We want a motorised metal hummingbird for the desk, sold as a premium gift to people who like to watch machinery work. The bird stands beside a flower, rises to it, sinks back, beats its wings and wags its tail. Its eyes glow green and it sings. I want the whole body to rise, not just nod, and the wings to sweep and twist together. The legs should look alive, with the working parts on show. We expect to sell 1,000 a year. Looks and feel come before cost, but it can't need tooling we'd never pay back.

It lives indoors on a dry desk or in a 300 mm display cube, so everything has to stay inside that cube while moving. Keep the base within 150 x 100 mm and the whole thing under 800 g. It charges from any ordinary USB-C cable (plug body up to 12.35 x 6.5 mm) and runs 1.5 hours on its own 3.7 V supply, at about 1.5 W. The owner switches it on and sets the pace, from 1 to 3 wing beats a second. At full pace it visits the flower about every 3 seconds, and the beak moves at least 15 mm.

People will handle it badly. They'll lift it by the bird (14 N), press on its head (20 N) and knock the flower sideways (20 N), and nothing may break. A leaf brushed with 1 N while dusting must spring back. If someone holds a wing or a leg, the drives must cut out within 3 seconds. It should come apart with hand tools for repair. We have our own mills, lathes and assembly benches, and regular suppliers for sheet work, casting, moulding, printing, springs, gears, plating and electronics.

**Design reasoning**

**What the brief turns into**

The hard cases are the hands, not the motion. A 20 N press on the head acts well ahead of the legs, and a 20 N knock on the flower acts at the end of a tall, thin stem. The two motions also differ in pace: one rise in 3 s against up to nine wing beats in the same time.

**Decisions**

1. **Two motors.** One motor in the base would need a shaft or belt through legs that move, and a 9:1 split of speed. I put one gearmotor in the foot for the rise and one in the body for wings and tail. The price is four thin wires that flex between stem and bird: two for the motor, two for the eyes.

2. **The bird rises on a four-bar leg.**
   - A single pivot at the hip could move the beak 15 mm with only 8° of tilt, since the beak is about 103 mm away. That is the nod the brief rules out.
   - Two levers and two rear links form a near parallelogram instead. A crank of 8 mm throw rocks the 25 mm lower arm of each lever through about 37°.
   - The hip drops 11 mm and moves back 10 mm, while the body pitches only about 4°. The beak travels about 17 mm.

3. **Legs in 2 mm stainless 304.**
   - With the bird down, the head is about 34.5 mm ahead of the hips and the rear links pull on a 12 mm arm: 20 x 34.5 / 12 = 58 N.
   - The hips then carry at most 20 + 58 = 78 N, or 39 N a side.
   - Even if all of that stood square to a lever, 39 x 23.5 mm over a section of 2 x 4.2² / 6 = 5.9 mm³ gives 155 MPa, below the roughly 205 MPa yield.
   - Each joint is a pressed brass bush with a 3.95 mm journal. Its screw clamps a washer to the bush's end, so the link keeps 0.3 mm of end play however hard the screw is tightened.

4. **Stand drive.**
   - Gears of 10, 20, 20 and 30 teeth, module 0.8, carry the drive from the foot up to the crank and reduce it 3:1. Two idlers span the height without a large wheel.
   - The bird weighs about 2 N and rises at most about 10 mm per radian of crank: 0.02 N m against 0.085 N m rated.
   - A press on the head asks for 0.2 N m; the stalled motor gives 0.3 N m at full pace. At the slowest it gives about 0.14 N m, so a press stalls it and the cut-out acts.
   - The crankshaft runs in two flanged 3 x 6 x 2.5 ball bearings and drives both legs.

5. **Wings that sweep and twist from one rod.** A plain hinge would only flap. Here each spar turns in a hub, and the hub swings on a post tilted 25°. A ball-jointed rod from a 3.5 mm crank pulls a fork on the spar's inner end, so one stroke does both. At stall, 0.044 N m over 3.5 mm is 12.6 N in a rod. With the fork 10 mm from the post, that is about 1.1 N at the wing tip in mid-stroke, gentle on a finger. Near the ends of the stroke the crank's leverage multiplies it, so the pinch there must be worked out before release.

6. **Body gears.** Gears of 16, 26 and 42 teeth, module 0.5, reduce the wing motor 2.625:1. The middle shaft also works the tail: a 4 mm stroke on a lever that averages about 13.2 mm wags it about 17°.

7. **A 6 mm keel as the body's spine.** Frames, hip plates and shoulder blocks stack on two dowels through it. Each frame has a round hole on one dowel and a slot on the other, so the dowel spacing need not match to a hundredth.

8. **Stem milled from 6 mm plate.** Two legs rise from the foot and join about 80 mm above the desk, where the stem parts into the flower's stalk and the branch that carries the bird. If the outer leg took the flower knock alone, 20 N x 160 mm over 5.6 x 6² / 6 = 33.6 mm³ gives 95 MPa, against about 275 MPa yield for 6061-T6.

9. **Hollow base.** A solid oval of 130 x 84 mm would weigh about 600 g and use up most of the mass limit. I hollow it to 6 mm walls and a 4.5 mm roof, which leaves room for cell, board and speaker. The flat round the USB opening is 14 x 7.5 mm, so the largest plug body seats.

**How each family is made at 1,000 a year**

- *Base, cheeks, stem, keel, head, cranks, hubs:* milled 6061. Die casting would need many tools for small numbers. Milling asks for inside corner radii and for faces that can be reached from few sides.
- *Links, plates and covers:* laser-cut sheet, with pivots and bearing seats reamed or milled afterwards. The back plate and tail cover are folded.
- *Leaves and wing blades:* hard spring stainless 301, gold-plated, so they flex and return.
- *Gears, shafts, spars, bushes:* turned, the gears then hobbed. Brass idlers and tail gear run with stainless neighbours, except where idler meets idler; all are greased.
- *Anodising* is kept out of the reamed seats of the milled structural pieces.

**Bought parts**

Two N20 gearmotors, six bearings, four POM liners, two ball links, an 800 mAh cell, speaker, potentiometer, latching button, eye lamps, connectors and standard screws and dowels.

**Leads and protection**

- Four wires climb a covered channel in the branch, bow freely between the legs and follow grooves in the keel. Silicone sleeves support them where they leave metal.
- All seven plugs differ in series or number of poles, so none can be swapped.
- The board senses each motor's current and latches both off on a stall, until the button is cycled.

**Assembly and service**

1. Press bushes, liners, bearings and gears on the bench.
2. Build the bird on its keel: lamps, head, motor frame, shafts, near frame, cranks, shoulders, tail.
3. Fit leaves and flower to the stem, hang the bird, lay its wires and close the branch.
4. Build motor and gears into the near cheek, add the stem and close with the far cheek.
5. Screw foot and knob block to the base, fit the electronics, plug in and close the cover.
6. Add stand cranks and couplers, then the wings.

Cell and speaker are taped to the base, so the cover comes off free. With the back plate off, the motor's two leads unsoldered, its two screws out and its pinion's set screw loosened, the wing motor draws out from the right and the frames stay in place.

**Check against the brief**

- *300 mm cube, moving:* met. The top leaf stands about 253 mm high. The wings can span at most 2 x (19 + 110) = 258 mm. Even a wing pointing straight back would end only about 280 mm behind the foremost leaf.
- *Base 150 x 100 mm:* met, 130 x 84 mm.
- *Under 800 g:* estimated at 700 g, to be weighed.
- *USB-C cable:* the largest plug body fits; charging is to be tested.
- *1.5 h at 1.5 W:* 3.7 V x 0.8 Ah = 2.96 Wh, or 1.97 h at that power. The running power is to be tested.
- *1 to 3 beats a second:* to be tested. Three beats need 472 rpm from a motor that turns about 550 rpm unloaded at 3.4 V. That leaves it about 0.003 N m for the wings, and next to none as the cell nears 3 V, so full pace to the end needs a faster gearbox.
- *Visit every 3 s:* to be tested. Unloaded, the crank turns in 2.8 s.
- *Beak travel 15 mm:* met, about 17 mm.
- *Lift, press and knock:* levers and stem calculate safe; screws and joints are to be tested. Loose on the desk, it starts to tip over its rubber feet at about 6.9 x 24 / 206 = 0.8 N on the flower, so the fall has still to be worked out and tried.
- *Leaf at 1 N:* met. The longest reach gives 67 N mm / 0.245 mm³ = 273 MPa, far below hard 301's yield of about 965 MPa.
- *Cut-out within 3 s:* designed for 2.5 s, to be tested.
- *Green eyes and song:* lamps and speaker are drawn; glow and sound are to be tested.
- *Hand tools:* met for screwed joints; the wing motor's leads need a soldering iron, and pressed bushes and bearings need a bench. Whether that will do is still to be asked of the buyer.
- *Cost and tooling:* not costed. No moulds or dies are needed, but there are many small parts and ninety-five screws.

Weak spots, with wire and flap still open:

- The bow of wire bends to R5 on every rise, and its life must be tested.
- Opposed frame screws share one thread through the keel with 2 mm between their tips. They must be M2 x 4; M2 x 5 would meet.
- The back plate's right flap has no clearance to the wing gearbox: at the nominal sizes it overlaps the gearbox's edge by about 0.1 mm, so it must be redrawn before release. Bent 50° instead of 55°, the flap clears by about 0.35 mm.
- The tail crank passes a trim wheel with only 0.6 mm to spare.

design.py (build123d, millimetres) builds the pieces and their assembly, and ends with product, the parts list, where each made piece names the folder of its shop programs. Its other words: bodies: what moves as one, the first standing still; joins: how the copies of a body hold; joints: a tree, each at 0 in the pose drawn; stops: copies that meet at the end of a range; loops: pins that close a linkage; couples: gears, screws, belts and cables; cables: drawn only; order: each copy with the way it comes from, and how far; show: about six seconds of the product at work; yearly: how many are made in a year; spec: the ratings, loads, sizes and flows of such a product; drives: what moves each axis. Part 1 of 3:

FILE: design.py
"""Mechanical hummingbird: a motorised desk automaton that rises to a flower, beats its wings and wags its tail."""
import math
from functools import cache

from build123d import *


# Side plates are drawn in (x, z) of the product and are thick along their own z. NEAR is the bird's left side.
# A corner of an outline is (x, z, radius); without a radius it is rounded as far as its edges allow.
NEAR, FAR = -1, 1
SIDES = (NEAR, FAR)

# ---- Fasteners and fits
M16, M2, M25 = 1.6, 2.0, 2.5
PITCH = {M16: 0.35, M2: 0.4, M25: 0.45}
CLEAR = {M16: 1.8, M2: 2.2, M25: 2.7}
CAP_HEAD = {M16: (3.0, 1.5), M2: (3.8, 1.5), M25: (4.5, 2.0)}  # ISO 4762: across, key
SUNK_HEAD = {M2: 4.5, M25: 5.6}  # ISO 10642
HEAD_SEAT = 4.2
WASHER_D, WASHER_T = 6.0, 0.5  # captive on an M2.5 screw
NUT, ROUND_NUT = (5, 2), (4.5, 2)  # ISO 4032 M2.5 and DIN 546 M2: across, height
WAFER_HEAD = (5, 0.8)  # flat heads that lie on sheet too thin to countersink
PIVOT_D, JOURNAL_D, BUSH_D, END_FLOAT = 4.0, 3.95, 5.5, 0.3
SHORT_BUSH, LEG_BUSH, LEVER_BUSH, BUSH_BORE = 0.5, 4.5, 8.5, 2.6
BUSH_SPIGOT, TAPPED_SPIGOT, BUSH_PRESS = 1.8, 3.8, 0.02  # each bush is pressed into a reamed seat, up to its flange
LINER_D, LINER_L, LINER_PRESS = 5.5, 8, 0.05  # self-lubricating sleeve bearing 4 x 5.5 x 8
LINER_BORE = 4.09  # as bought; its H7 seat closes it to 4 E10, a running fit on post and spar
SHAFT_D, SHAFT_BORE, SHAFT_FLAT, PRESS = 3.0, 3.02, 1.1, 0.03
GEAR_BORE, SHOULDER_Y = 4.0, 2.35
COLLAR_D, COLLAR_Y = 5, (1, 2)  # each gear is pressed home against a collar on its shaft
BEARING_D, BEARING_W, BEARING_FLANGE_D, BEARING_FLANGE_W = 6.0, 2.5, 7.2, 0.6  # MF63ZZ
BEARING_SEAT, INNER_RING_D = BEARING_D - 0.01, 4.2
PIN_D, PIN_SEAT, PIN_SLIP = 2, 1.985, 2.01  # ISO 2338 dowels: pressed into one piece, a slip fit in the next
LEAD_IN = 0.3
BOARD_THREAD, COVER_THREAD, BASE_THREAD, HEEL_THREAD, FLOWER_THREAD = 4.2, 5, 4.2, 4.5, 3.6  # depths of blind threads
BACK_THREAD, HEAD_THREAD, WHEEL_THREAD = 3.9, 3.4, 2.8

# ---- Base
BASE_A, BASE_B, BASE_END_R, BASE_TOP, BASE_CHAMFER, FOOT_H = 65, 42, 31, 28, 2.5, 1.5  # an oval of four arcs
BASE_WALL, BASE_ROOF, BASE_RIM, COVER_T = 6, 4.5, 1.7, 2
CEILING = BASE_TOP - BASE_ROOF
COVER_SCREWS = [(x, y) for x in (-38, 38) for y in (-27, 27)]
RUBBER_FEET = [(x, y) for x in (-43, 43) for y in (-21, 21)]
USB_Z, USB_W, USB_H, USB_L, USB_MOUTH_X = 13.3, 9.4, 3.6, 6.8, 64.2  # opening for a USB-C receptacle, 8.94 x 3.26
PLUG_SEAT, PLUG_SEAT_X = (14, 7.5, 3), USB_MOUTH_X + 0.3  # flat for the body of a USB-C plug, 12.35 x 6.5, which latches 0.45 from the mouth
BUTTON_X, BUTTON_BUSH, BUTTON_STROKE = -45, 10, 1.5
KNOB_X, KNOB_D, KNOB_H, KNOB_Z, KNOB_FLUTES, KNOB_SET_Z = 36.5, 17.4, 7.2, 39.8, 36, 4
BLOCK_L, BLOCK_W, BLOCK_H, BLOCK_COLLAR, BLOCK_ROOM, BLOCK_CHAMFER = 25, 19, 10, 1.3, 8.5, 0.8
BLOCK_RIBS = ((-7.5, 3.5, 7), (0, 5.5, 8.3), (7.5, 3.5, 7))  # x, width, height
BLOCK_SCREWS = [(KNOB_X - 9.7, 0), (KNOB_X + 9.7, 0)]
POT_BUSH, POT_SHAFT, PANEL_PLAY = 7, 6, 0.2  # 9 mm potentiometer, M7 x 0.75
FOOT_SCREWS = [(x, y) for x in (-20, 4) for y in (-8, 8)]
WIRE_HOLES = [(-13, -0.5, 8), (11.5, 9.5, 8), (KNOB_X, 0, 9)]  # x, y, diameter; each lead passes its grommet with its plug on
BOARD_X, BOARD_Z, BOARD_T = 39, 16.5, 1.6  # the board hangs parts down
BOARD_OUTLINE = [(-26, -21, 2), (3, -21, 2), (14, -12, 2), (17, -5.5, 1), (24, -5.5, 1), (24, 5.5, 1), (17, 5.5, 1), (14, 12, 2), (3, 21, 2), (-18, 21, 2), (-18, 9.5, 1), (-26, 9.5, 2)]
BOARD_HOLES = [(-22.5, -17.5), (-14.5, 17.5), (6, -12), (6, 12)]
SERIES = {"JST PH": (2, 3.9, 4.5, 6, 8), "JST ZH": (1.5, 3, 3.5, 4.5, 5.6), "JST SH": (1, 3, 2.9, 4.25, 6.3), "JST GH": (1.25, 4.5, 4.25, 4.05, 7.3),
          "Molex PicoBlade": (1.25, 3, 3.2, 4.2, 5.7)}  # pitch, width beyond the end poles, depth, height, height with the plug in
SOCKETS = {"cell": ("JST PH", 3, -22.5, 4, 90), "switch": ("JST PH", 2, -22.5, -4.2, 90), "eyes": ("JST SH", 2, -23, -11.2, 90),
           "stand motor": ("Molex PicoBlade", 2, -16, -18, 180), "wing motor": ("JST ZH", 2, -9, -18, 180), "speaker": ("JST GH", 2, -1.5, -16.8, 0),
           "knob": ("JST ZH", 3, -7, 18, 0)}  # series, poles, x, y, turn; no two are alike
CHARGE_LAMPS, LAMP_WINDOW = (11.5, -7.6), 4  # on the board, and the hole in the cover that shows them
CELL_AT, CELL, CELL_PAD, PAD_T = (-1, -21.5), (40, 20, 10), (42, 22), 2  # cell and speaker are taped into the base, so the cover comes off free
SPEAKER_AT, SPEAKER_D, SPEAKER_H, SPEAKER_POST = (-8, 23), 23, 4.5, 10
SOUND_SLOTS, SOUND_SLOT_W = (16, 22, 16), 5.5
SPEAKER_Z = FOOT_H + COVER_T + 0.5
SPEAKER_POST_Z = SPEAKER_Z + SPEAKER_H + PAD_T

# ---- Gearmotor: N20 can beside the output shaft of a 24 x 10 gearbox
GEARBOX = (24, 10, 8)
GEARBOX_X, CAN_X, CAN_D, CAN_FLATS, CAN_L = 6, 11.5, 12, 10, 15
MOTOR_BOSS, MOTOR_FLAT, STAND_SHAFT_L, WING_SHAFT_L = (4, 1), 1, 10, 12
MOTOR_HOLES = [(-3.4, -3.2), (3.4, 3.2)]
ARBOR_HOLES = [(0, 0, 1.2), (4.6, -2.2, 0.8), (7.6, 1.8, 2), (9.5, -2.4, 0.8), (12, 1.2, 0.8), (15.5, -2.6, 2)]  # x, y, diameter, in its back plate
PINION_HUB_D, PINION_SCREW_L = 6.4, 2  # a pinion slides on until the shaft bottoms in it, and its set screw bears on the flat

# ---- Foot and stand
PLATE = 6  # stem and keel
HALF = PLATE / 2
FOOT_Y, STAND_Y, GEARBOX_Y, CAN_ROOM_Y = 15, 6, 3.5, 13.7
HUMP_AT, HUMP_R = (1.5, BASE_TOP), 24.3
FOOT_X0, FOOT_X1, TOE_Z = -32, 23, 37
TOE_SCREWS, HEEL_SCREW, EAR_SCREW = [(-28.3, 33), (-8.3, 32.8)], (20, 34.8), (-12, 60.3)
FOOT_SEAT, EAR_SEAT, MOTOR_SINK, CHEEK_CHAMFER = 2.7, 0.7, 8, 0.5
STAND_TIPS, TIP_R = [(-4, 79), (17.5, 65.3)], 3
STAND_OUTLINE = [(-14, 44, 0), (-16.3, 61.5), (-12.5, 65.7), (-3.6, 57.5, 1.6), (-0.4, 67.5, 6), (-6.5, 77.3, 0), (-1.7, 80.9, 0), (2.4, 75, 1.6),
                 (6.7, 88, 0), (15.7, 83.7, 0), (7.3, 60.5, 1.6), (15.9, 67.8, 0), (19.2, 62.8, 0), (13, 58.5), (10.2, 49, 0), (10, 44, 0)]
STAND_WINDOWS = [[(-3.2, 75.4, 1.05), (-0.4, 76.8, 1.05), (2.2, 71, 1.05), (0.2, 69.8, 1.05)],
                 [(3.6, 71.6, 1.05), (8.6, 69.7, 1.05), (12.2, 78.6, 1.05), (7.2, 80.6, 1.05)],
                 [(-1.8, 57.2, 1.05), (2.7, 55, 1.05), (4.8, 61.5, 1.05), (0.5, 64, 1.05)]]
STAND_SLOT = [(7.7, 54.6), (9.9, 59.3), (13.3, 62.4)]
STAND_BUMP, BUMP_R, BUMP_Y = (-7, 50.5), 3, 10
CHEEK_GROOVES, GROOVE_Z, GROOVE_DEPTH = (-4, 16), (31.5, 45), 0.6
PINION_ROOM, PLUG_WAY_W, STAND_PINION_L, STAND_SET_Y = (7.4, 8), 6.2, 9.5, 4.3
STAND_MODULE, STAND_TEETH, PINION_SHIFT, STAND_GEAR_W = 0.8, (10, 20, 30), 0.35, 4
STAND_MOTOR, CRANK = (0, 39.5), (11, 85.5)
IDLER_LEAN, IDLER_PIN_L, IDLER_SEAT_DEPTH, IDLER_BORE, PINION_MESH = 92, 10, {NEAR: 2, FAR: 2.4}, 3.1, 12.28
CRANK_THROW, CRANK_ANGLE, CRANK_Y, CRANK_HUB, CRANK_ARM_T, CRANK_SET_Y = 8, -15, 13.5, 7.3, 4.5, 11
CRANK_RADII, CRANK_HOLE = (4, 3.2), (4.2, 1.6)  # at the shaft and the pin; place and diameter
NOSE_Y = HALF - BEARING_FLANGE_W + BEARING_W  # a crank is pushed on until its nose meets the bearing's inner ring

# ---- Legs
LINK_T, LINK_W, EYE_D = 2, 4.2, 7
KNEE, HEEL, SPUR, HIP, RUMP = (0, 118.5), (13.5, 109.5), (-5.5, 94), (11.5, 139), (25.5, 132.5)
LEVER_BOWS, REAR_LINK_BOW, COUPLER_BOW = (0.8, 1.3), 2.5, 3.2

# ---- Stem
FLOWER_AT, FLOWER_TILT, FLOWER_TURN = (-90.5, 207), 5, -6
SPRIG_SCREWS, STEM_HOLES, STEM_HOLE_D = [(-97, 206.5), (-97, 181.5)], [(-101.3, 204.8), (-114.5, 186)], 1.8
STEM_OUTLINE = [(FOOT_X0, BASE_TOP, 0), (FOOT_X0, 45), (-34.3, 57), (-39.8, 69.5), (-48, 80.7), (-58, 91), (-70, 101.5), (-81, 112.5), (-91, 124.5),
                (-100, 137), (-108, 149.5), (-115, 162), (-119.2, 175), (-118, 189), (-112, 200), (-103, 208), (-96.5, 210.2),
                (FLOWER_AT[0] - 3.2 * math.tan(math.radians(FLOWER_TILT)), FLOWER_AT[1] + 3.2, 0),
                (FLOWER_AT[0] + 3.4 * math.tan(math.radians(FLOWER_TILT)), FLOWER_AT[1] - 3.4, 0),
                (-97, 203.5), (-104, 197.7), (-109.7, 189.7), (-112, 180), (-110.7, 170.5, 1.6), (-105, 179), (-97.3, 186.2), (-92.3, 181.3), (-102, 172.3),
                (-107, 164, 7), (-101, 153), (-94, 141.5), (-85.5, 130), (-76, 118), (-65, 106.5), (-52, 96), (-40, 88), (-32.7, 83.2, 1.6),
                (-28.5, 89), (-22.5, 97.2), (-15, 103.7), (-8, 107.3), (-4.5, 109, 1.6), (-3.2, 121.8, 3.2), (3.6, 121.8, 3.2), (3, 113, 1.6),
                (9, 112.9), (17, 112.7, 3.2), (16.7, 106.2, 3.2), (11, 105.4, 1.6), (16.7, 101.5, 1.5), (15.7, 99, 1), (-1, 102), (-10, 98.7),
                (-17, 93.7), (-21.3, 87), (-23, 80), (-22.3, 75.5, 3), (-6.3, 59.3, 1), (-10.2, 54.5), (-10.2, 48), (-6.6, 43.5, 2), (-6.6, 35.5, 2),
                (-4.6, 33, 2), (-4.6, BASE_TOP, 0)]
STEM_WINDOW = [(-21.9, 35.5, 1.6), (-18, 42.7), (-14.2, 46.5, 1.6), (-16.7, 55), (-22, 63.7), (-28.5, 71.5), (-40, 80.3, 1.6), (-33, 68), (-28.3, 58), (-24.3, 47.5)]
BRANCH_FACE = [(-31.5, 90, 0), (-31.3, 78, 4), (-33, 73, 0), (-27, 60, 0), (-17, 45, 0), (-16.5, 25, 0), (-10.7, 25, 0), (-10.7, 39, 4), (-6, 45, 0), (-6, 51, 0), (-13, 56.5, 4),
               (-15.5, 62, 4), (-10, 70, 0), (30, 100, 0), (20, 130, 0), (-20, 130, 0)]  # the cover's leg runs on down between the cheeks
BRANCH_COVER_T, PIVOT_BOSS, BRANCH_SCREWS = 1, 7.6, [(-28.7, 79.5), (-1.5, 110.5), (9, 102.5)]
WIRE_WAY = [(-13, 26), (-13, 36), (-12.3, 46), (-13, 52.5), (-17, 60.5), (-24.8, 72.5), (-25.6, 80), (-24.7, 88), (-19, 96.5), (-10, 101.8), (-0.5, 104.5),
            (5, 106), (5.6, 113), (5.9, 116.5)]
WIRE_WAY_W, WIRE_WAY_DEPTH = 2.6, 4
WIRE_D, WIRE_PITCH, WIRE_BEND = 0.8, 0.9, 8  # AWG 28 for constant flexing: 40 strands of 0.05 in copper alloy, in PTFE, 2 A
SLEEVE, SLEEVE_GRIP = (2.4, 1.6, 8), 4.5  # silicone, shrunk on each pair where it leaves stem and keel; it is bedded in RTV, and cover and frames squeeze it

# ---- Flower and leaves
CALYX_L, CROWN_FLOOR, CROWN_RING, CROWN_RING_L, CROWN_SPIGOT, PETALS, PETAL_T = 8.5, 1.5, 11.7, 4, 6, 5, 1.5
PETAL_ROWS = [(2, 11.2, 0.1, 26.5), (5.5, 13.3, 0.9, 26.3), (9.5, 16.5, 1.7, 26.2), (13.5, 19.2, 2.1, 26), (16.5, 20.4, 1.7, 22.5), (18.5, 21, 0.6, 12)]  # height, radius, curl, half angle
CUP_R, CUP_L, CUP_WALL, CUP_SLITS, CUP_SLIT = 9.8, 12, 1, 3, (1.6, 5)
SPRIG_T, STALK_W, VEIN_W, VEIN_DEPTH = 0.8, 2.3, 0.3, 0.3
SPRIG_LOOP = [[SPRIG_SCREWS[0], (-93, 198), (-90.5, 189)], [SPRIG_SCREWS[1], (-90, 189), (-85.2, 195)]]
NEAR_STALKS = [[SPRIG_SCREWS[0], (-95.3, 214), (-91, 220.7), (-84.5, 224.3), (-77.5, 231), (-70, 239)], [(-85.2, 224.2), (-86.7, 229.5)],
               [(-78, 230.3), (-74, 228.8)], [(-89.3, 189.8), (-84, 188.4)]]
NEAR_LEAVES = [((-86.5, 228.5), (-91, 248.5), 12.7), ((-70.7, 238.5), (-50, 252.2), 15), ((-75, 229), (-57.5, 223.3), 10.5), ((-85, 188.7), (-65, 178.5), 14.5)]  # foot, tip, width
NEAR_VEINED = NEAR_LEAVES[:1]
FAR_STALKS = [[SPRIG_SCREWS[0], (-98.2, 212), (-99.2, 217)], [SPRIG_SCREWS[0], (-104, 203.5), (-111.3, 195.5)], [(-111.3, 195.5), (-116.2, 204.5), (-113.8, 212)],
              [(-115, 204.8), (-121, 204.9)]]
FAR_LEAVES = [((-99, 216), (-105.2, 240), 14.5), ((-120, 205), (-144.3, 201.3), 16)]

# ---- Body
FRAME_T = 2
FRAME_Y = HALF + FRAME_T
BODY_MODULE, BODY_TEETH, BODY_GEAR_Y, BODY_GEAR_W = 0.5, (16, 26, 42), COLLAR_Y[0], 3
WING_MOTOR, WING_MOTOR_ANGLE, WING_SHAFT, TAIL_PIVOT = (20.5, 157), -70, (1.5, 167.5), (33, 149.5)
BACK_AT, BACK_ANGLE, BACK_L, BACK_SCREWS = (17, 180.3), -55, 34, (4.5, 28)
FRAME_SCREWS, HIP_SCREWS = [(5.7, 184.7), (-12.2, 165.8), (6.9, 143.4)], [(17.6, 136), (14.3, 143.3)]
HEAD_SCREWS, THROAT_SCREWS = [(-8.3, 199.5), (-17.5, 194)], [(-14.6, 172.3), (-5.9, 183.4)]
EYE, LAMP_D, LAMP_FLANGE, LAMP_HOLE, LAMP_SEAT = (-18.3, 204.3), 5, 5.8, 5.1, (6, 1.05)
LAMP_Y, LAMP_LEGS = HALF + 0.05, 2.54
LAMP_ROOM, LAMP_ROOM_D, LAMP_SLOT = (-14.3, 199.3), 6.4, 4  # the lamps, soldered back to back, pass this hole and slide along the slot
BREAST = [(28.6, 129, 3.2), (22.5, 129.9), (16.5, 132.2), (10.5, 135.3), (6.5, 139.7), (0.7, 144.2), (-6.7, 151.3), (-12.7, 159.5), (-16.7, 167.5), (-19.7, 176), (-21.2, 185),
          (-23.3, 191), (-27, 197), (-32, 200.8), (-38, 203.3), (-49, 206.6), (-65, 207.9, 0.5)]
CROWN_LINE = [(-65, 209.2, 0.5), (-56, 209.9), (-47, 209.8), (-38, 208.8), (-30, 207.7), (-25.7, 208), (-22, 210.8), (-15, 213), (-7.7, 210.9), (-1.8, 204.5), (1.8, 197),
              (5.3, 189.7, 4), (12.3, 185.5)]
BEAK_ROWS = [(-29.5, HALF), (-32, 1.8), (-66, 0.7)]  # x, half thickness
THROAT_AT, THROAT_R, THROAT_T = (-12.8, 178.8), 4, 2
THROAT_HOLES = [(-13 + 2.25 * (k - (count - 1) / 2), z) for count, z in ((4, 180.4), (3, 178.45), (2, 176.5)) for k in range(count)]
THROAT_OUTLINE = [(-16.7, 185.4, 0.8), (-18.9, 180), (-17.7, 176), (-16.3, 175, 1), (-17.5, 171), (-14.8, 169.7), (-12.2, 171.3), (-12, 173.7, 1), (-8, 176.7), (-7.3, 180.7, 1),
                  (-2.7, 182.3, 0.8), (-3.2, 184), (-6.3, 186), (-8, 185.2), (-13, 182.5, 0.8)]
BELLY_WAY = [(11.6, 131), (13.1, 134.2), (15.8, 140)]  # a groove in each face of the keel leads a pair of wires under the frame
MOTOR_WAY = [*BELLY_WAY, (22.8, 139.2)]
EYE_WAY = [*BELLY_WAY, (17.8, 142.3), (17.6, 146.6), (10.7, 146.6), (4.6, 150), (3, 158), (-4.8, 163.5), (-4.8, 172), (-0.5, 177), (-1, 184.5), (-8, 192), LAMP_ROOM]
WAY_W, WAY_DEPTH, SLEEVE_SEAT, GEAR_ROOM_Y = 2.2, 1, 1.4, BODY_GEAR_Y + 0.4  # the floor of the gears' room keeps the wires off them
HEAD_T, HEAD_RIM, NECK_T, HEAD_SEAT_DEPTH, EYE_RECESS = 5.5, 0.8, 3.4, 2.3, 0.8
HEAD_BASE = ([(-29, 207.2), (-25.5, 207.8), (-21.5, 210.2), (-15, 212.1), (-8.2, 210), (-2.6, 204), (-0.6, 197.5)], [(-3, 190.3), (-8, 185.7), (-13, 183), (-20.7, 189.3), (-24.8, 195.5), (-29, 199.5)])
HEAD_FACE = ([(-24.8, 205), (-23, 206.5), (-19.8, 208.2), (-14.5, 208.7), (-8.7, 206.2), (-5, 201.7), (-4.2, 197.5)], [(-5.6, 193.3), (-9.5, 190), (-13.2, 187.1), (-20, 192.3), (-22.7, 197.3), (-24.8, 199.7)])
NECK_BASE = ([(-3.2, 203.6), (1.2, 196.6), (4.8, 188.8)], [(1, 182), (-6.3, 186.6), (-9, 195)])
NECK_FACE = ([(-5, 200.5), (-1.6, 194.5), (1.9, 188.4)], [(0, 185), (-5.5, 188.7), (-8, 194.5)])
CREST_OUTLINE = [(5.1, 190, 0.3), (6.6, 190.9, 0.5), (3.2, 198.5), (-0.5, 205.5), (-5.8, 213, 0.6), (-7, 212, 0.6), (-1.9, 204.7), (0.6, 199, 1.1), (-3.6, 198.9, 1.2),
                 (-1.3, 193.4, 1.2), (1.7, 196.6, 1.1)]
FRAME_OUTLINE = [(5.7, 189.5, 0.6), (0, 179.5), (-2, 176.5), (-7, 173.8), (-12.3, 169.8), (-15.5, 166.5), (-10.7, 158.3), (-5, 151), (1.7, 144.7), (7, 140.2), (10.7, 135.6),
                 (16.3, 132.7), (22.5, 129.9), (28.8, 128.8), (28.9, 136), (22, 136.7), (19.5, 139.5), (18.5, 146, 0), (28.5, 149, 0), (29.7, 155), (28.7, 162, 2), (16, 180.3), (12, 184.7)]
FRAME_WINDOWS = [[(-9.3, 167.8, 0.8), (-7.2, 168.7, 0.8), (-4, 161), (-0.7, 158.7, 0.8), (-3.3, 155.2, 0.8), (-7, 161)],
                 [(0.2, 151.3, 0.8), (2.8, 155, 0.8), (5, 153.7, 0.8), (5.8, 147.2, 0.8), (3.8, 147, 0.8)],
                 [(2.8, 176.5, 0.8), (5.2, 181.4, 1.5), (10.5, 181.3, 2), (13.2, 177, 2), (10, 172.5, 2), (6, 173, 1.5)]]
HIP_OUTLINE = [(7.6, 137.5), (9.8, 143), (13.2, 146.9), (17.3, 145.3), (18.2, 139.5), (22, 136.8), (29, 136.2), (28.9, 128.7), (22.5, 129.8), (16, 132.7), (11.5, 135)]
SHEET_T, BACK_T, FLAP_ANGLE = 0.8, 1.2, 55
BACK_FOLD, BACK_FLAP_SPAN = 7, (20, 31)
BACK_TOP = [(1, -HALF, 1.5), (12, -HALF, 3), (17.5, -6.2, 1), (19.2, -6.2, 0), (20, -BACK_FOLD, 0), (31, -BACK_FOLD, 0), (31.8, -6.2, 0), (34.6, -5, 1.5)]
BACK_SLOTS = [((16, 1.7), (24.5, 1.7), 1.5), ((31, 2.6), (32.6, 2.6), 1.3)]
BACK_FLAP = [(20, 0, 0), (31, 0, 0), (31, 8.5, 1.2), (27, 8, 2), (20, 4.2, 1)]
BACK_FLAP_SLOTS = [((22.5, 3.1), (29.1, 3.1), 1.2), ((26.3, 5.5), (29.1, 6.2), 1.2)]
RED_WHEEL_D, RED_WHEEL_T, TRIM_HOLE = 9, 2, 1.2
WHEEL_RECESS, PINION_HUB_Y, PINION_END_Y, PINION_SET_Y = 1, 8.3, 9.5, 5.8  # a red wheel is centred by the end of its shaft
HIP_DOWEL, SHOULDER_DOWEL, DOWEL_L, DOWEL_DEPTH = (21.5, 133.5), -3.7, 14, 2.8  # two dowels in the keel locate frames, hip plates and shoulder blocks
DOWEL_SLOT = (2.5, 2.03)  # length, width; each frame is placed by the shoulder dowel and clocked by the hip dowel, in a slot that points at the other
CRANK_GAP_Y, WING_CRANK_T, BODY_SET_Y = 5.3, 3.5, 7.05

# ---- Wings
SHOULDER, POST_TILT, POST_Y, SHOULDER_T, BARREL_D, SHOULDER_FOOT = (23.5, 170.5), 25, 19, 8, 9, 3
SHOULDER_SCREW = (-8, 2.1)  # toward the back, along the post
POST_COLLAR, HUB_RISE, HUB_W, HUB_SPAN = 4.5, 15, 7.4, (-4.5, 3.5)
SWEEP, SPAR_RISE, FORK_TURN = 48, 12, 58
FORK_ARM, FORK_D, FORK_SLOT, FORK_DEPTH, FORK_END, SPAR_END, SPAR_SCREW = 10, 6.5, 2.2, 6.6, 12.6, 12, 8.7
WING_THROW, WING_CRANK_ANGLE, BALL_Y, BALL_D, LINK_L, LINK_ROLL = 3.5, -95, 13, 5.5, 12, 90
WING_CRANK_OUTLINE = [(-6.5, 2, 6), (-5, 6), (-1, 8), (2.8, 6), (2.3, 3, 1.6), (4, 0), (4.6, -4.5), (1.7, -7.5), (-3, -6.8), (-6.5, -2.5, 5)]
BALANCE_PIN = (-1.8, 4.3)
ROD_EYE_D, ROD_EYE_T, ROD_EYE_BORE, ROD_FLAT, ROD_NECK, ROD_THREAD, ROD_END = 4.4, 2, 2.1, 4.7, 4.9, 4.6, 10.5
ROOT_FACES, SPAR_SEAT, BLADE_T, RIB_W = (0.5, 3), 12.5, 0.6, 1.3
WING_SCREWS = [(21.7, 3.5), (39, 4.8), (12.3, -7.8)]
ROOT_OUTLINE = [(3.7, 9.5, 2.5), (39.5, 9.5, 3), (42.7, 4.5), (41, 1.8, 1.5), (30, 2), (22, 0.2), (16.3, -3), (15.7, -10), (11, -11.5), (6.5, -8), (3.7, -3.2, 1)]
ROOT_BOSS = [(3.7, 9.5, 2.5), (14.5, 9.5, 1), (14.5, 1.5, 3), (12.5, -3.2, 2), (3.7, -3.2, 1)]
VEINS = [((66.5, 7.9), (109, 4.2)), ((65.5, 4.8), (102.5, 1.6)), ((63, 1.7), (95.5, -1.9)), ((58.5, -1.6), (86, -6)), ((50.5, -4.8), (75.7, -9.9)), ((45, -7.4), (64, -12.7)),
         ((37, -8.5), (52, -15.3)), ((29, -10.2), (40.7, -17.5)), ((23.5, -11), (30.2, -19.2)), ((18.3, -11.3), (22.4, -19.9)), ((13.8, -11.8), (16, -20.3)),
         ((9.9, -11.3), (10, -19.9)), ((6.6, -10), (4, -18))]  # foot and tip of each quill
BLADE_ARM = [(7, -5.5, 1), (13, -4.2, 2), (15.2, 1.3, 3), (15.2, 8.3, 1), (44, 8.3), (70, 8.6, 0)]
COVERT_WINDOWS = [((45, 6.2), (57, 6.6), 1.5), ((59.7, 6.5), (64, 6.6), 1.6), ((44.5, 3.1), (54.7, 3.5), 2.2), ((58, 3.6), (61.6, 3.5), 2), ((51, 0.1), (57.5, 0.4), 2.2),
                  ((45, -2.8), (51.5, -2.7), 1.5), ((34, 0.3), (47, 0.1), 2), ((39.5, -4.3), (45.5, -5.6), 1.8), ((25.5, -0.4), (36.3, -3.3), 2.2), ((32, -5.4), (38.5, -6.8), 1.5),
                  ((19, -1.8), (29.3, -4.9), 1.5), ((24.5, -6.3), (32.5, -8.2), 1.7), ((17.5, -4.6), (21.6, -6.2), 2), ((21, -9), (25.5, -9.2), 1.5), ((16.8, -8), (18.4, -9), 1.5)]
COVERT_OUTLINE = [(5, 8, 1.5), (40, 8, 1.5), (45, -2.8, 0.8), (39.5, -5), (35, -3.9, 0.5), (31, -6.5), (27, -5, 0.5), (23, -8), (19.7, -6.8, 0.5), (17, -11.3), (11.5, -11.5), (7, -8), (5, -3)]
COVERT_SLOTS = [((17.3, -3.3), (22, -5.4), 1.6), ((19.5, -0.7), (24.7, -3), 1.6), ((25, 0), (31.3, -3.4), 1.8), ((31, 0.6), (39.5, -2.7), 1.7), ((38.5, 0.8), (42, -1), 1.4)]
COVERT_LINES = [[(12.6, 6.4), (12.6, 3.6)], [(14, 3.6), (18.3, 4.2)], [(25, 4.5), (29.5, 6.2), (35.5, 6.6)]]

# ---- Tail: drawn from its pivot, x down the tail and y toward the back
TAIL_ANGLE, TAIL_TOP, TAIL_PIN, TAIL_THROW, TAIL_CRANK_ANGLE = -65, 4.6, (20.5, -4.7), 2, 0
TAIL_Y = HALF + SHORT_BUSH + END_FLOAT / 2
TAIL_CRANK_D, TAIL_CRANK_T, TAIL_BORE_DEPTH, TAIL_ROD_BOW = 10.8, 4.2, 3.3, 3
TAIL_SIDE = [(-3.4, -3.4, 3.4), (-3.4, 3.4, 3.4), (2, 3.4, 2), (5, TAIL_TOP, 2), (52, TAIL_TOP, 0.6), (52, 3, 0.6), (41, 0.2), (38, -1.3, 1), (34.5, -2, 1), (24, -8.3), (18.8, -8.1), (15, -2.8), (8, -1.2), (3.5, -3.4)]
TAIL_WINDOW, TAIL_SLOT = [(24.5, -4.8, 0.8), (24.8, 1.8, 0.8), (34.5, 1, 0.8)], ((36.7, 2.1), (41.3, 2.3), 1.5)
CORE_SPAN, CORE_T, TAIL_SCREWS, CORE_SCREW = (8.5, 24), 5, (11.5, 21), 16.2
TAIL_TIP = [(7.5, -5.5, 1), (25, -5.5), (33, -9.5), (44, -8), (55.5, -1, 1.2)]
TAIL_TIP_SLOTS = [((33, 0), (51, 0), 2.4), ((35, 5.3), (44, 4.3), 1.9)]
TAIL_FOLD, TAIL_FLAP_SPAN = 7.6, (3, 21.5)
TAIL_COVER_TOP = [(3, -TAIL_FOLD, 0), (21.5, -TAIL_FOLD, 0), (22.3, -6.8, 0), (29.5, -6.8, 2), (31.5, 0, 8)]
TAIL_COVER_SLOTS = [((6, 2.3), (6, 4.4), 1.5), ((13.7, 4), (18.5, 4), 2), ((23.5, 3.5), (28, 3), 1.4)]
TAIL_FLAP = [(3, 0, 0), (21.5, 0, 0), (21.5, 3.3, 1), (-1, 9, 1.5), (0.5, 3, 2), (3, 1.2, 0)]
TAIL_FLAP_SLOTS = [((7.5, 2.5), (16, 2.3), 1.2), ((7.3, 5), (12, 4.3), 0.9), ((3.4, 5), (3.8, 5), 2.2)]


# ---- Geometry
def polar(length, angle, start=(0, 0)):
    return start[0] + length * math.cos(math.radians(angle)), start[1] + length * math.sin(math.radians(angle))


def bearing_of(a, b):
    return math.degrees(math.atan2(b[1] - a[1], b[0] - a[0]))


def turned(point, angle, origin):
    """A point of a frame that lies at origin, turned by angle."""
    return polar(point[1], angle + 90, polar(point[0], angle, origin))


def meeting(a, ra, b, rb):
    """The point at ra from a and rb from b, on the left of the way from a to b."""
    span = math.dist(a, b)
    return polar(ra, bearing_of(a, b) + math.degrees(math.acos((ra * ra + span * span - rb * rb) / (2 * ra * span))), a)


def rounded(corners, grow=0.0):
    """A face inside corners that are rounded by tangent arcs, grown all round by grow."""
    points = [Vector(c[0], c[1]) for c in corners]
    count = len(points)
    ways = [(points[(k + 1) % count] - p).normalized() for k, p in enumerate(points)]
    lengths = [(points[(k + 1) % count] - p).length for k, p in enumerate(points)]
    turns = [math.atan2(ways[k - 1].cross(w).Z, ways[k - 1].dot(w)) for k, w in enumerate(ways)]
    wants = [c[2] * math.tan(abs(t) / 2) if len(c) > 2 else 1e6 for c, t in zip(corners, turns)]
    room = lambda k, other, length: length - min(wants[other % count], length / 2) if wants[other % count] < wants[k] else max(length / 2, length - wants[other % count])
    cuts = [min(wants[k], room(k, k - 1, lengths[k - 1]), room(k, k + 1, lengths[k])) if abs(turns[k]) > 1e-3 else 0 for k in range(count)]
    out = lambda way: Vector(way.Y, -way.X) * math.copysign(1, sum(turns)) * grow
    edges, ends = [], []
    for k, p in enumerate(points):
        middle = (ways[k - 1] + ways[k]).normalized()
        if cuts[k] == 0:
            ends.append((p + out(middle) / math.cos(turns[k] / 2),) * 2)
            continue
        ends.append((p - ways[k - 1] * cuts[k] + out(ways[k - 1]), p + ways[k] * cuts[k] + out(ways[k])))
        crest = p + (ways[k] - ways[k - 1]).normalized() * cuts[k] * math.tan(abs(turns[k]) / 4) + out(middle)
        edges.append(Edge.make_three_point_arc(ends[k][0], crest, ends[k][1]))
    edges += [Edge.make_line(ends[k - 1][1], ends[k][0]) for k in range(count) if (ends[k - 1][1] - ends[k][0]).length > 1e-6]
    face = Face(Wire(edges))
    return face if face.normal_at().Z > 0 else -face


def band(points, width):
    """A strip with round ends along a smooth line through points."""
    points = [Vector(*p) for p in points]
    ways = [(b - a).normalized() for a, b in zip(points, points[1:])]
    left, right = [], []
    for k, p in enumerate(points):
        before, after = ways[max(k - 1, 0)], ways[min(k, len(ways) - 1)]
        way = (before + after).normalized()
        aside = Vector(-way.Y, way.X) * width / 2 / way.dot(after)
        end = way * width / 2 * ((k == len(ways)) - (k == 0))
        radius = (width / 2,) if end.length else ()
        left.append((*tuple(p + end + aside)[:2], *radius))
        right.append((*tuple(p + end - aside)[:2], *radius))
    return rounded(left + right[::-1])


def slots(rows, mirrored=False):
    flips = lambda a: (1, -1) if mirrored and a[1] else (1,)
    return [band([(a[0], a[1] * s), (b[0], b[1] * s)], width) for a, b, width in rows for s in flips(a)]


def symmetric(half):
    return half + [(c[0], -c[1], *c[2:]) for c in half[::-1] if c[1]]


def tapped(at, into, d, depth):
    """The room of a blind thread and of its tap drill."""
    plane = Plane(Vector(at), z_dir=into)
    return Solid.make_cylinder(d / 2, depth, plane) + Solid.make_cylinder((d - PITCH[d]) / 2, depth + 2 * PITCH[d], plane)


def drilled(at, into, d, depth):
    return Solid.make_cylinder(d / 2, depth, Plane(Vector(at), z_dir=into))


def gear_face(module, teeth, shift=0.0):
    """Involute teeth of 20 degrees, the first on +x."""
    pressure, pitch = math.radians(20), module * teeth / 2
    base, tip, root = pitch * math.cos(pressure), pitch + module * (1 + shift), pitch - module * (1.25 - shift)
    involute = lambda a: math.tan(a) - a
    thick = module * (math.pi / 2 + 2 * shift * math.tan(pressure) - BACKLASH)
    half = lambda r: math.degrees(thick / 2 / pitch + involute(pressure) - involute(math.acos(min(base / r, 1))))
    start = max(base, root)
    radii, edges = (start, start + 0.4 * (tip - start), tip), []
    for k in range(teeth):
        at, then = 360 * k / teeth, 360 * (k + 1) / teeth
        for s in (-1, 1):
            edges.append(Edge.make_three_point_arc(*[polar(r, at + s * half(r)) for r in radii]))
            if root < start:
                edges.append(Edge.make_line(polar(root, at + s * half(start)), polar(start, at + s * half(start))))
        edges.append(Edge.make_three_point_arc(polar(tip, at - half(tip)), polar(tip, at), polar(tip, at + half(tip))))
        edges.append(Edge.make_three_point_arc(polar(root, at + half(start)), polar(root, (at + then) / 2), polar(root, then - half(start))))
    face = Face(Wire(edges))
    return face if face.normal_at().Z > 0 else -face


def phases(centres, teeth):
    """The angle of each gear of a train at which its teeth mesh with the one before."""
    angles = [0]
    for k in range(1, len(centres)):
        line = bearing_of(centres[k - 1], centres[k])
        angles.append(line + 180 + 180 / teeth[k] + (line - angles[-1]) * teeth[k - 1] / teeth[k])
    return angles


# ---- Places that follow from the sizes
BACKLASH = 0.1  # of the module
IDLER_1 = polar(PINION_MESH, IDLER_LEAN, STAND_MOTOR)
IDLER_2 = meeting(IDLER_1, STAND_MODULE * STAND_TEETH[1], CRANK, STAND_MODULE * (STAND_TEETH[1] + STAND_TEETH[2]) / 2)
IDLERS = [IDLER_1, IDLER_2]
CRANK_PIN = polar(CRANK_THROW, CRANK_ANGLE, CRANK)
STAND_MOTOR_SCREWS = [(STAND_MOTOR[0] + x, STAND_MOTOR[1] - y) for x, y in MOTOR_HOLES]
TAIL_SHAFT = meeting(WING_MOTOR, BODY_MODULE * (BODY_TEETH[0] + BODY_TEETH[1]) / 2, WING_SHAFT, BODY_MODULE * (BODY_TEETH[1] + BODY_TEETH[2]) / 2)
WING_MOTOR_SCREWS = [turned(p, WING_MOTOR_ANGLE, WING_MOTOR) for p in MOTOR_HOLES]
WING_CAN = polar(CAN_X, WING_MOTOR_ANGLE, WING_MOTOR)
SHOULDER_SCREWS = [turned((SHOULDER_SCREW[0], s * SHOULDER_SCREW[1]), POST_TILT, SHOULDER) for s in SIDES]
BOARD_POSTS = [(BOARD_X + x, -y) for x, y in BOARD_HOLES]
DOWELS = [HIP_DOWEL, polar(SHOULDER_DOWEL, POST_TILT, SHOULDER)]
DOWEL_ANGLE = bearing_of(*DOWELS)
BELLY_ANGLE, SPOUT_ANGLE, LAMP_ANGLE = bearing_of(*BELLY_WAY[:2]), bearing_of(*WIRE_WAY[-2:]), bearing_of(EYE, LAMP_ROOM)
WING_PIN = polar(WING_THROW, WING_CRANK_ANGLE, WING_SHAFT)
TAIL_CRANK_PIN = polar(TAIL_THROW, TAIL_CRANK_ANGLE, TAIL_SHAFT)
TAIL_ROD_PIN = turned(TAIL_PIN, TAIL_ANGLE, TAIL_PIVOT)
RED_WHEEL_HOLES = [polar(3, angle) for angle in range(0, 360, 45)]
TAIL_CRANK_HOLES = [polar(4, s * angle) for angle in (80, 130) for s in SIDES]
HIP_Y = FRAME_Y + LINK_T
LEVER_Y, REAR_LINK_Y, COUPLER_Y = HALF + LEVER_BUSH, HALF + LEG_BUSH, CRANK_Y + SHORT_BUSH
TAIL_ROD_Y = TAIL_Y + LINK_T + LEVER_BUSH
HUB_FLOOR = HUB_RISE - SHOULDER_T / 2 - POST_COLLAR


def point(p, y=0.0):
    return Vector(p[0], y, p[1])


def heading(angle):
    return point(polar(1, angle))


POST_WAY, BACKWARD = heading(POST_TILT + 90), heading(POST_TILT)


def flank(side, y, thick, at=(0, 0), angle=0):
    """The place of a side plate whose inner face is y from the middle."""
    return Plane(point(at, -y if side == NEAR else y + thick), x_dir=heading(angle), z_dir=(0, -1, 0)).location


def across(at, side, y, angle=0):
    """The place of a round piece whose z points out to that side."""
    return Plane(point(at, side * y), x_dir=heading(angle), z_dir=(0, side, 0)).location


def along(at, way):
    return Plane(Vector(at), z_dir=way).location


def on_post(side, height):
    return point(SHOULDER, side * POST_Y) + POST_WAY * height


def hub_plane(side):
    """x out along the spar, y toward the leading edge."""
    level = Vector(0, side * math.cos(math.radians(SWEEP)), 0) + BACKWARD * math.sin(math.radians(SWEEP))
    spar = level * math.cos(math.radians(SPAR_RISE)) + POST_WAY * math.sin(math.radians(SPAR_RISE))
    return Plane(on_post(side, HUB_RISE), x_dir=spar, z_dir=spar.cross(POST_WAY))


def fork_at(side):
    return hub_plane(side).origin - hub_plane(side).x_dir * FORK_ARM


def rod_plane(side):
    """From the fork's pin (x) toward the ball (z)."""
    rod = point(WING_PIN, side * BALL_Y) - fork_at(side)
    return Plane(fork_at(side), x_dir=hub_plane(side).x_dir.cross(rod), z_dir=rod)


def spar_plane(side):
    return Plane(hub_plane(side).origin, x_dir=rod_plane(side).x_dir, z_dir=hub_plane(side).x_dir)


def wing_plane(side):
    spar = spar_plane(side)
    return Plane(spar.origin, x_dir=spar.z_dir, z_dir=-spar.x_dir * math.cos(math.radians(FORK_TURN)) + spar.y_dir * side * math.sin(math.radians(FORK_TURN)))


def on_wing(side, at, height, turn=0):
    """A place on the wing with z toward its underside."""
    return wing_plane(side).location * Pos(*at, -side * height) * Rot(180 * (side == FAR) + turn, 0, 0)


def on_back(s, height=0.0):
    return Plane(point(turned((s, height), BACK_ANGLE, BACK_AT)), x_dir=heading(BACK_ANGLE), z_dir=heading(BACK_ANGLE + 90)).location


def on_tail(s, height):
    return Plane(point(turned((s, TAIL_TOP + height), TAIL_ANGLE, TAIL_PIVOT)), x_dir=heading(TAIL_ANGLE), z_dir=heading(TAIL_ANGLE + 90)).location


FLOWER = Plane(point(FLOWER_AT), x_dir=(0, 1, 0), z_dir=heading(FLOWER_TILT)).location
ROD_L = (point(WING_PIN, -BALL_Y) - fork_at(NEAR)).length


# ---- Features that several pieces share
def plate(face, thick, holes=(), windows=()):
    """A flat piece; holes are (diameter, places)."""
    with BuildPart() as part:
        with BuildSketch():
            add(face)
            for window in windows:
                add(window, mode=Mode.SUBTRACT)
            for d, places in holes:
                with Locations(*places):
                    Circle(d / 2, mode=Mode.SUBTRACT)
        extrude(amount=thick)
    return part.part


def spun(profile):
    """A round piece from its half section, (radius, height) or (radius, height, corner radius)."""
    with BuildPart() as part:
        with BuildSketch(Plane.XZ):
            add(rounded([(*c, 0)[:3] for c in profile]))
        revolve(axis=Axis.Z)
    return part.part


def can_face(play=0.0):
    with BuildSketch() as can:
        Circle(CAN_D / 2 + play)
        Rectangle(2 * CAN_D, CAN_FLATS + 2 * play, mode=Mode.INTERSECT)
    return can.sketch


def bowed(a, b, bow, width):
    """A bar from a to b whose middle stands bow to the left."""
    middle = polar(bow, bearing_of(a, b) + 90, ((a[0] + b[0]) / 2, (a[1] + b[1]) / 2))
    with BuildSketch() as bar:
        SlotArc(Edge.make_three_point_arc(a, middle, b), width)
    return bar.sketch


def link_face(eyes, bows):
    with BuildSketch() as link:
        for a, b, bow in zip(eyes, eyes[1:], bows):
            add(bowed(a, b, bow, LINK_W))
        with Locations(*eyes):
            Circle(EYE_D / 2)
    return link.sketch


def from_(origin, *points):
    return [(p[0] - origin[0], p[1] - origin[1]) for p in points]


def folded(top, flap, fold, span, thick):
    """A sheet with a flap bent down on each side, on a radius of its thickness."""
    axis = Axis((0, fold, -thick), (1, 0, 0))
    with BuildPart() as wing:
        with BuildSketch(Plane.XZ.offset(-fold)):
            with Locations((span[0], 0)):
                Rectangle(span[1] - span[0], thick, align=Align.MIN)
        revolve(axis=Axis(axis.position, (-1, 0, 0)), revolution_arc=FLAP_ANGLE)
        add(flap.moved(Pos(0, fold)).rotate(axis, -FLAP_ANGLE))
    with BuildPart() as part:
        add(top)
        add(wing.part)
        mirror(wing.part, Plane.XZ)
    return part.part


# ---- Base
def oval(inset=0.0):
    """The plan of the base: four arcs that meet smoothly."""
    a, b, r = BASE_A - inset, BASE_B - inset, BASE_END_R - inset
    side_r = ((a - r) ** 2 + b * b - r * r) / (2 * (b - r))
    x, y = polar(side_r, bearing_of((0, b - side_r), (a - r, 0)), (0, b - side_r))
    return Face(Wire([Edge.make_three_point_arc(*[(s * u, s * v) for u, v in arc]) for s in SIDES for arc in (((x, -y), (a, 0), (x, y)), ((x, y), (0, b), (-x, y)))]))

@cache
def make_base():
    with BuildPart() as base:
        with BuildSketch(Plane.XY.offset(FOOT_H)):
            add(oval())
        extrude(amount=BASE_TOP - FOOT_H)
        chamfer(base.edges().group_by(Axis.Z)[-1], BASE_CHAMFER)
        with BuildSketch(Plane.XY.offset(FOOT_H)):  # seat of the cover
            add(oval(BASE_RIM))
        extrude(amount=COVER_T, mode=Mode.SUBTRACT)
        with BuildSketch(Plane.XY.offset(FOOT_H)) as room:
            add(oval(BASE_WALL))
            with Locations(*COVER_SCREWS):
                Circle(3.5, mode=Mode.SUBTRACT)
            with Locations((BASE_A - BASE_WALL - 2, 0)):
                RectangleRounded(12.4, 15, 3.1)
            fillet([v for v in room.vertices() if any(math.dist((v.X, v.Y), at) < 4 for at in COVER_SCREWS)], 3.2)
        extrude(amount=CEILING - FOOT_H, mode=Mode.SUBTRACT)
        with BuildSketch(Plane.XY.offset(BOARD_Z)):  # posts of the board
            with Locations(*BOARD_POSTS):
                Circle(2.5)
        extrude(amount=CEILING - BOARD_Z)
        add(drilled((*SPEAKER_AT, SPEAKER_POST_Z), (0, 0, 1), SPEAKER_POST, CEILING - SPEAKER_POST_Z))
        for x, y in BOARD_POSTS:
            add(tapped((x, y, BOARD_Z), (0, 0, 1), M2, BOARD_THREAD), mode=Mode.SUBTRACT)
        for x, y in COVER_SCREWS:
            add(tapped((x, y, FOOT_H + COVER_T), (0, 0, 1), M25, COVER_THREAD), mode=Mode.SUBTRACT)
        with BuildSketch(Plane.XY.offset(CEILING)):
            with Locations(*FOOT_SCREWS, *BLOCK_SCREWS):
                Circle(CLEAR[M2] / 2)
            for x, y, d in [*WIRE_HOLES, (BUTTON_X, 0, BUTTON_BUSH + PANEL_PLAY)]:
                with Locations((x, y)):
                    Circle(d / 2)
        extrude(amount=BASE_ROOF, mode=Mode.SUBTRACT)
        with BuildSketch(Plane.YZ.offset(BASE_A - BASE_WALL)):
            with Locations((0, USB_Z)):
                SlotOverall(USB_W, USB_H)
        extrude(amount=BASE_WALL + 1, mode=Mode.SUBTRACT)
        with BuildSketch(Plane.YZ.offset(PLUG_SEAT_X)):
            with Locations((0, USB_Z)):
                RectangleRounded(*PLUG_SEAT)
        extrude(amount=1, mode=Mode.SUBTRACT)
    return base.part


@cache
def make_bottom_cover():
    with BuildPart() as cover:
        with BuildSketch():
            add(oval(BASE_RIM + 0.3))
            with Locations((BOARD_X + CHARGE_LAMPS[0], -CHARGE_LAMPS[1])):
                Circle(LAMP_WINDOW / 2, mode=Mode.SUBTRACT)
            with Locations(SPEAKER_AT):
                for k, length in enumerate(SOUND_SLOTS, -1):
                    with Locations((0, k * (SOUND_SLOT_W + COVER_T))):
                        SlotOverall(length, SOUND_SLOT_W, mode=Mode.SUBTRACT)
        extrude(amount=COVER_T)
        with Locations(*[Pos(x, y) * Rot(180, 0, 0) for x, y in COVER_SCREWS]):
            CounterSinkHole(CLEAR[M25] / 2, SUNK_HEAD[M25] / 2, counter_sink_angle=90)
    return cover.part


@cache
def make_knob_block():
    with BuildPart() as block:
        with BuildSketch() as plan:
            Rectangle(BLOCK_L, BLOCK_W)
            chamfer(plan.vertices(), 1.5)
        extrude(amount=BLOCK_H)
        chamfer(block.faces().sort_by(Axis.Z)[-1].edges(), BLOCK_CHAMFER)
        Cylinder(KNOB_D / 2 - 0.7, BLOCK_H + BLOCK_COLLAR, align=(Align.CENTER, Align.CENTER, Align.MIN))
        with BuildSketch(Plane.XZ):
            for x, w, h in BLOCK_RIBS:
                add(rounded([(x - w / 2, 0, 0), (x + w / 2, 0, 0), (x + w / 2, h - w / 3, 2), (x, h + 0.2, 1), (x - w / 2, h - w / 3, 2)]))
        extrude(amount=BLOCK_W / 2 + 0.8, both=True)
        with BuildSketch():  # room for the potentiometer
            RectangleRounded(13.4, 13, 2.6)
        extrude(amount=BLOCK_ROOM, mode=Mode.SUBTRACT)
        Hole((POT_BUSH + PANEL_PLAY) / 2)
        for x, y in BLOCK_SCREWS:
            add(tapped((x - KNOB_X, y, 0), (0, 0, 1), M2, BASE_THREAD), mode=Mode.SUBTRACT)
    return block.part


KNOB_BORE_DEPTH = KNOB_H - 1
KNOB_SECTION = [(0, KNOB_H), (KNOB_D / 2 - 0.9, KNOB_H), (KNOB_D / 2, KNOB_H - 0.9), (KNOB_D / 2, LEAD_IN), (KNOB_D / 2 - LEAD_IN, 0), (6.2, 0), (6.2, 2),
                (POT_SHAFT / 2 + 0.02, 2), (POT_SHAFT / 2 + 0.02, KNOB_BORE_DEPTH), (0, KNOB_BORE_DEPTH)]
FLUTE_D, FLUTE_DEPTH, FLUTE_L = 1.5, 0.25, 5.5
FLUTES = [polar(KNOB_D / 2 + FLUTE_D / 2 - FLUTE_DEPTH, 360 * (k + 0.5) / KNOB_FLUTES) for k in range(KNOB_FLUTES)]


@cache
def make_knob():
    with BuildPart() as knob:
        add(spun(KNOB_SECTION))
        with BuildSketch(Plane.XY.offset(KNOB_H - FLUTE_L)):
            with Locations(*FLUTES):
                Circle(FLUTE_D / 2)
        extrude(amount=FLUTE_L, mode=Mode.SUBTRACT)
        add(drilled((0, 0, KNOB_SET_Z), (0, 1, 0), M2, KNOB_D), mode=Mode.SUBTRACT)
    return knob.part


@cache
def make_board():
    return plate(rounded(BOARD_OUTLINE), BOARD_T, [(CLEAR[M2], BOARD_HOLES)])


# ---- Foot, stand and stem
def cheek(side):
    """What both cheeks share; z runs from the middle plane outward, and the far one is mirrored afterwards."""
    with BuildSketch() as hump:
        with Locations(HUMP_AT):
            Circle(HUMP_R)
        with Locations((FOOT_X0, BASE_TOP)):
            Rectangle(-FOOT_X0, TOE_Z - BASE_TOP, align=Align.MIN)
            Rectangle(FOOT_X1 - FOOT_X0, HUMP_R + 1, align=Align.MIN, mode=Mode.INTERSECT)
        fillet(hump.vertices().filter_by(lambda v: abs(v.Y - TOE_Z) < 0.01 and v.X > FOOT_X0 + 1), 2.6)
    with BuildPart() as part:
        extrude(hump.sketch, FOOT_Y)
        chamfer(part.edges().group_by(Axis.Z)[-1], CHEEK_CHAMFER)
        with BuildSketch():  # room for the stem and the gears
            with Locations((FOOT_X0, BASE_TOP)):
                Rectangle(-4.4 - FOOT_X0, 2 * HUMP_R, align=Align.MIN)
            with Locations(IDLER_1):
                Circle(STAND_MODULE * (STAND_TEETH[1] / 2 + 1) + 0.7)
            with Locations(STAND_MOTOR):
                Circle(6)
        extrude(amount=HALF, mode=Mode.SUBTRACT)
        with BuildSketch(Plane.XY.offset(HALF)):
            add(rounded(STAND_OUTLINE))
            with Locations(CRANK):
                Circle(5.1)
            with Locations(*STAND_TIPS):
                Circle(TIP_R)
            for window in [*map(rounded, STAND_WINDOWS), band(STAND_SLOT, 2.1)]:
                add(window, mode=Mode.SUBTRACT)
        extrude(amount=STAND_Y - HALF)
        with BuildSketch():
            with Locations(*STAND_TIPS):
                Circle(TIP_R)
        extrude(amount=HALF)
        add(drilled((*CRANK, 0), (0, 0, 1), BEARING_SEAT, STAND_Y), mode=Mode.SUBTRACT)
        for at in IDLERS:
            add(drilled((*at, HALF), (0, 0, 1), SHAFT_D + PRESS * side, IDLER_SEAT_DEPTH[side]), mode=Mode.SUBTRACT)
        with Locations(*[(*at, FOOT_Y) for at in TOE_SCREWS + [HEEL_SCREW] * (side == NEAR)]):
            CounterBoreHole(CLEAR[M2] / 2, HEAD_SEAT / 2, FOOT_SEAT)
        with Locations((*EAR_SCREW, STAND_Y)):
            CounterBoreHole(CLEAR[M2] / 2, HEAD_SEAT / 2, EAR_SEAT)
        for x, y in FOOT_SCREWS:
            if y > 0:
                add(tapped((x, BASE_TOP, y), (0, 1, 0), M2, BASE_THREAD), mode=Mode.SUBTRACT)
    return part.part


@cache
def make_near_cheek():
    with BuildPart() as part:
        add(cheek(NEAR))
        with BuildSketch(Plane.XY.offset(STAND_Y)):
            with Locations(STAND_BUMP):
                Circle(BUMP_R)
        extrude(amount=BUMP_Y - STAND_Y)
        with BuildSketch():  # room for the gearbox
            with Locations((STAND_MOTOR[0] + GEARBOX_X, STAND_MOTOR[1])):
                RectangleRounded(GEARBOX[0] + 0.3, GEARBOX[1] + 0.3, 1.65)
        extrude(amount=GEARBOX_Y + GEARBOX[2], mode=Mode.SUBTRACT)
        with Locations(*[(*at, FOOT_Y) for at in STAND_MOTOR_SCREWS]):
            CounterSinkHole(CLEAR[M2] / 2, MOTOR_SINK / 2, counter_sink_angle=90)
        with Locations(*[(*at, STAND_Y) for at in STAND_TIPS]):
            CounterSinkHole(CLEAR[M2] / 2, SUNK_HEAD[M2] / 2, counter_sink_angle=90)
    return part.part


@cache
def make_far_cheek():
    with BuildPart() as part:
        add(cheek(FAR))
        with BuildSketch():  # room for the motor's can, and an open way down for its lead
            with Locations((STAND_MOTOR[0] + CAN_X, STAND_MOTOR[1])):
                RectangleRounded(CAN_D + 0.6, CAN_FLATS + 0.6, 3.1)
                Rectangle(PLUG_WAY_W, HUMP_R, align=(Align.CENTER, Align.MAX))
        extrude(amount=CAN_ROOM_Y, mode=Mode.SUBTRACT)
        add(drilled((*STAND_MOTOR, 0), (0, 0, 1), *PINION_ROOM), mode=Mode.SUBTRACT)
        with BuildSketch(Plane.XY.offset(FOOT_Y)):
            for x in CHEEK_GROOVES:
                add(band([(x, z) for z in GROOVE_Z], 1.1))
        extrude(amount=-GROOVE_DEPTH, mode=Mode.SUBTRACT)
        add(tapped((*HEEL_SCREW, 0), (0, 0, 1), M2, HEEL_THREAD), mode=Mode.SUBTRACT)
        for at in STAND_TIPS:
            add(drilled((*at, 0), (0, 0, 1), M2, STAND_Y), mode=Mode.SUBTRACT)
        mirror(about=Plane.XY, mode=Mode.REPLACE)
    return part.part


@cache
def make_stem():
    with BuildPart() as stem:
        add(plate(rounded(STEM_OUTLINE), PLATE, [(M2, [*TOE_SCREWS, EAR_SCREW, *BRANCH_SCREWS, *SPRIG_SCREWS]), (PIVOT_D, [KNEE, HEEL]), (STEM_HOLE_D, STEM_HOLES)], [rounded(STEM_WINDOW)]))
        with BuildSketch(Plane.XY.offset(PLATE)):
            add(rounded(BRANCH_FACE))
            with Locations(KNEE, HEEL):
                Circle(PIVOT_BOSS / 2, mode=Mode.SUBTRACT)
        extrude(amount=-BRANCH_COVER_T, mode=Mode.SUBTRACT)
        with BuildSketch(Plane.XY.offset(PLATE)):
            add(band(WIRE_WAY, WIRE_WAY_W))
        extrude(amount=-WIRE_WAY_DEPTH, mode=Mode.SUBTRACT)
        add(tapped((*FLOWER_AT, HALF), polar(-1, FLOWER_TILT), M2, FLOWER_THREAD), mode=Mode.SUBTRACT)
    return stem.part


@cache
def make_branch_cover():
    with BuildSketch() as face:
        add(rounded(STEM_OUTLINE))
        add(rounded(STEM_WINDOW), mode=Mode.SUBTRACT)
        add(rounded(BRANCH_FACE, -0.2), mode=Mode.INTERSECT)
        with Locations(KNEE, HEEL):
            Circle(PIVOT_BOSS / 2 + 0.2, mode=Mode.SUBTRACT)
    return plate(face.faces().sort_by(SortBy.AREA)[-1], BRANCH_COVER_T, [(CLEAR[M2], BRANCH_SCREWS)])


def gear(module, teeth, width, section, shift=0.0):
    """A turned blank with its teeth cut between z = 0 and width."""
    with BuildPart() as part:
        add(spun(section))
        with BuildSketch():
            Circle(module * (teeth / 2 + 3))
            add(gear_face(module, teeth, shift), mode=Mode.SUBTRACT)
        extrude(amount=width, mode=Mode.SUBTRACT)
    return part.part


def blank(module, teeth, width, bore, shift=0.0, hub=0.0):
    """Half section of a gear's blank, with a hub of that length on each face."""
    tip, r = module * (teeth / 2 + 1 + shift), bore / 2
    rim = [(r + 1.5, -hub), (r + 1.5, 0), (tip, 0), (tip, width), (r + 1.5, width), (r + 1.5, width + hub)] if hub else [(tip, 0), (tip, width)]
    return [(r, LEAD_IN - hub), (r + LEAD_IN, -hub), *rim, (r + LEAD_IN, width + hub), (r, width + hub - LEAD_IN)]


def pinion_blank(module, teeth, width, depth, end, shift=0.0):
    """Half section of a blank whose bore is blind at that depth; end is what lies between the hub and the bore's floor."""
    return [*blank(module, teeth, width, SHAFT_BORE, shift)[:4], (PINION_HUB_D / 2, width), *end, (end[-1][0], depth), (SHAFT_BORE / 2, depth)]


def wheel_blank(module, teeth, width):
    """Half section of a blank that is recessed for its shaft's collar."""
    recess, section = width / 2 - COLLAR_Y[0], blank(module, teeth, width, GEAR_BORE)
    return [(GEAR_BORE / 2, recess + LEAD_IN), (GEAR_BORE / 2 + LEAD_IN, recess), (COLLAR_D / 2 + 0.3, recess), (COLLAR_D / 2 + 0.3, 0), *section[2:]]


STAND_PINION_BORE, BODY_PINION_BORE = STAND_SHAFT_L - GEARBOX_Y + STAND_GEAR_W / 2, WING_SHAFT_L - FRAME_Y + BODY_GEAR_Y
BODY_PINION_HUB, BODY_PINION_L = BODY_GEAR_Y + PINION_HUB_Y, BODY_GEAR_Y + PINION_END_Y
STAND_SET_Z, BODY_SET_Z = STAND_GEAR_W / 2 + STAND_SET_Y, BODY_GEAR_Y + PINION_SET_Y
STAND_PINION_END = [(PINION_HUB_D / 2, STAND_PINION_L - LEAD_IN), (PINION_HUB_D / 2 - LEAD_IN, STAND_PINION_L), (0, STAND_PINION_L)]
BODY_PINION_END = [(PINION_HUB_D / 2, BODY_PINION_HUB), (SHAFT_D / 2, BODY_PINION_HUB), (SHAFT_D / 2, BODY_PINION_L - 0.2), (SHAFT_D / 2 - 0.2, BODY_PINION_L), (M2 / 2, BODY_PINION_L)]
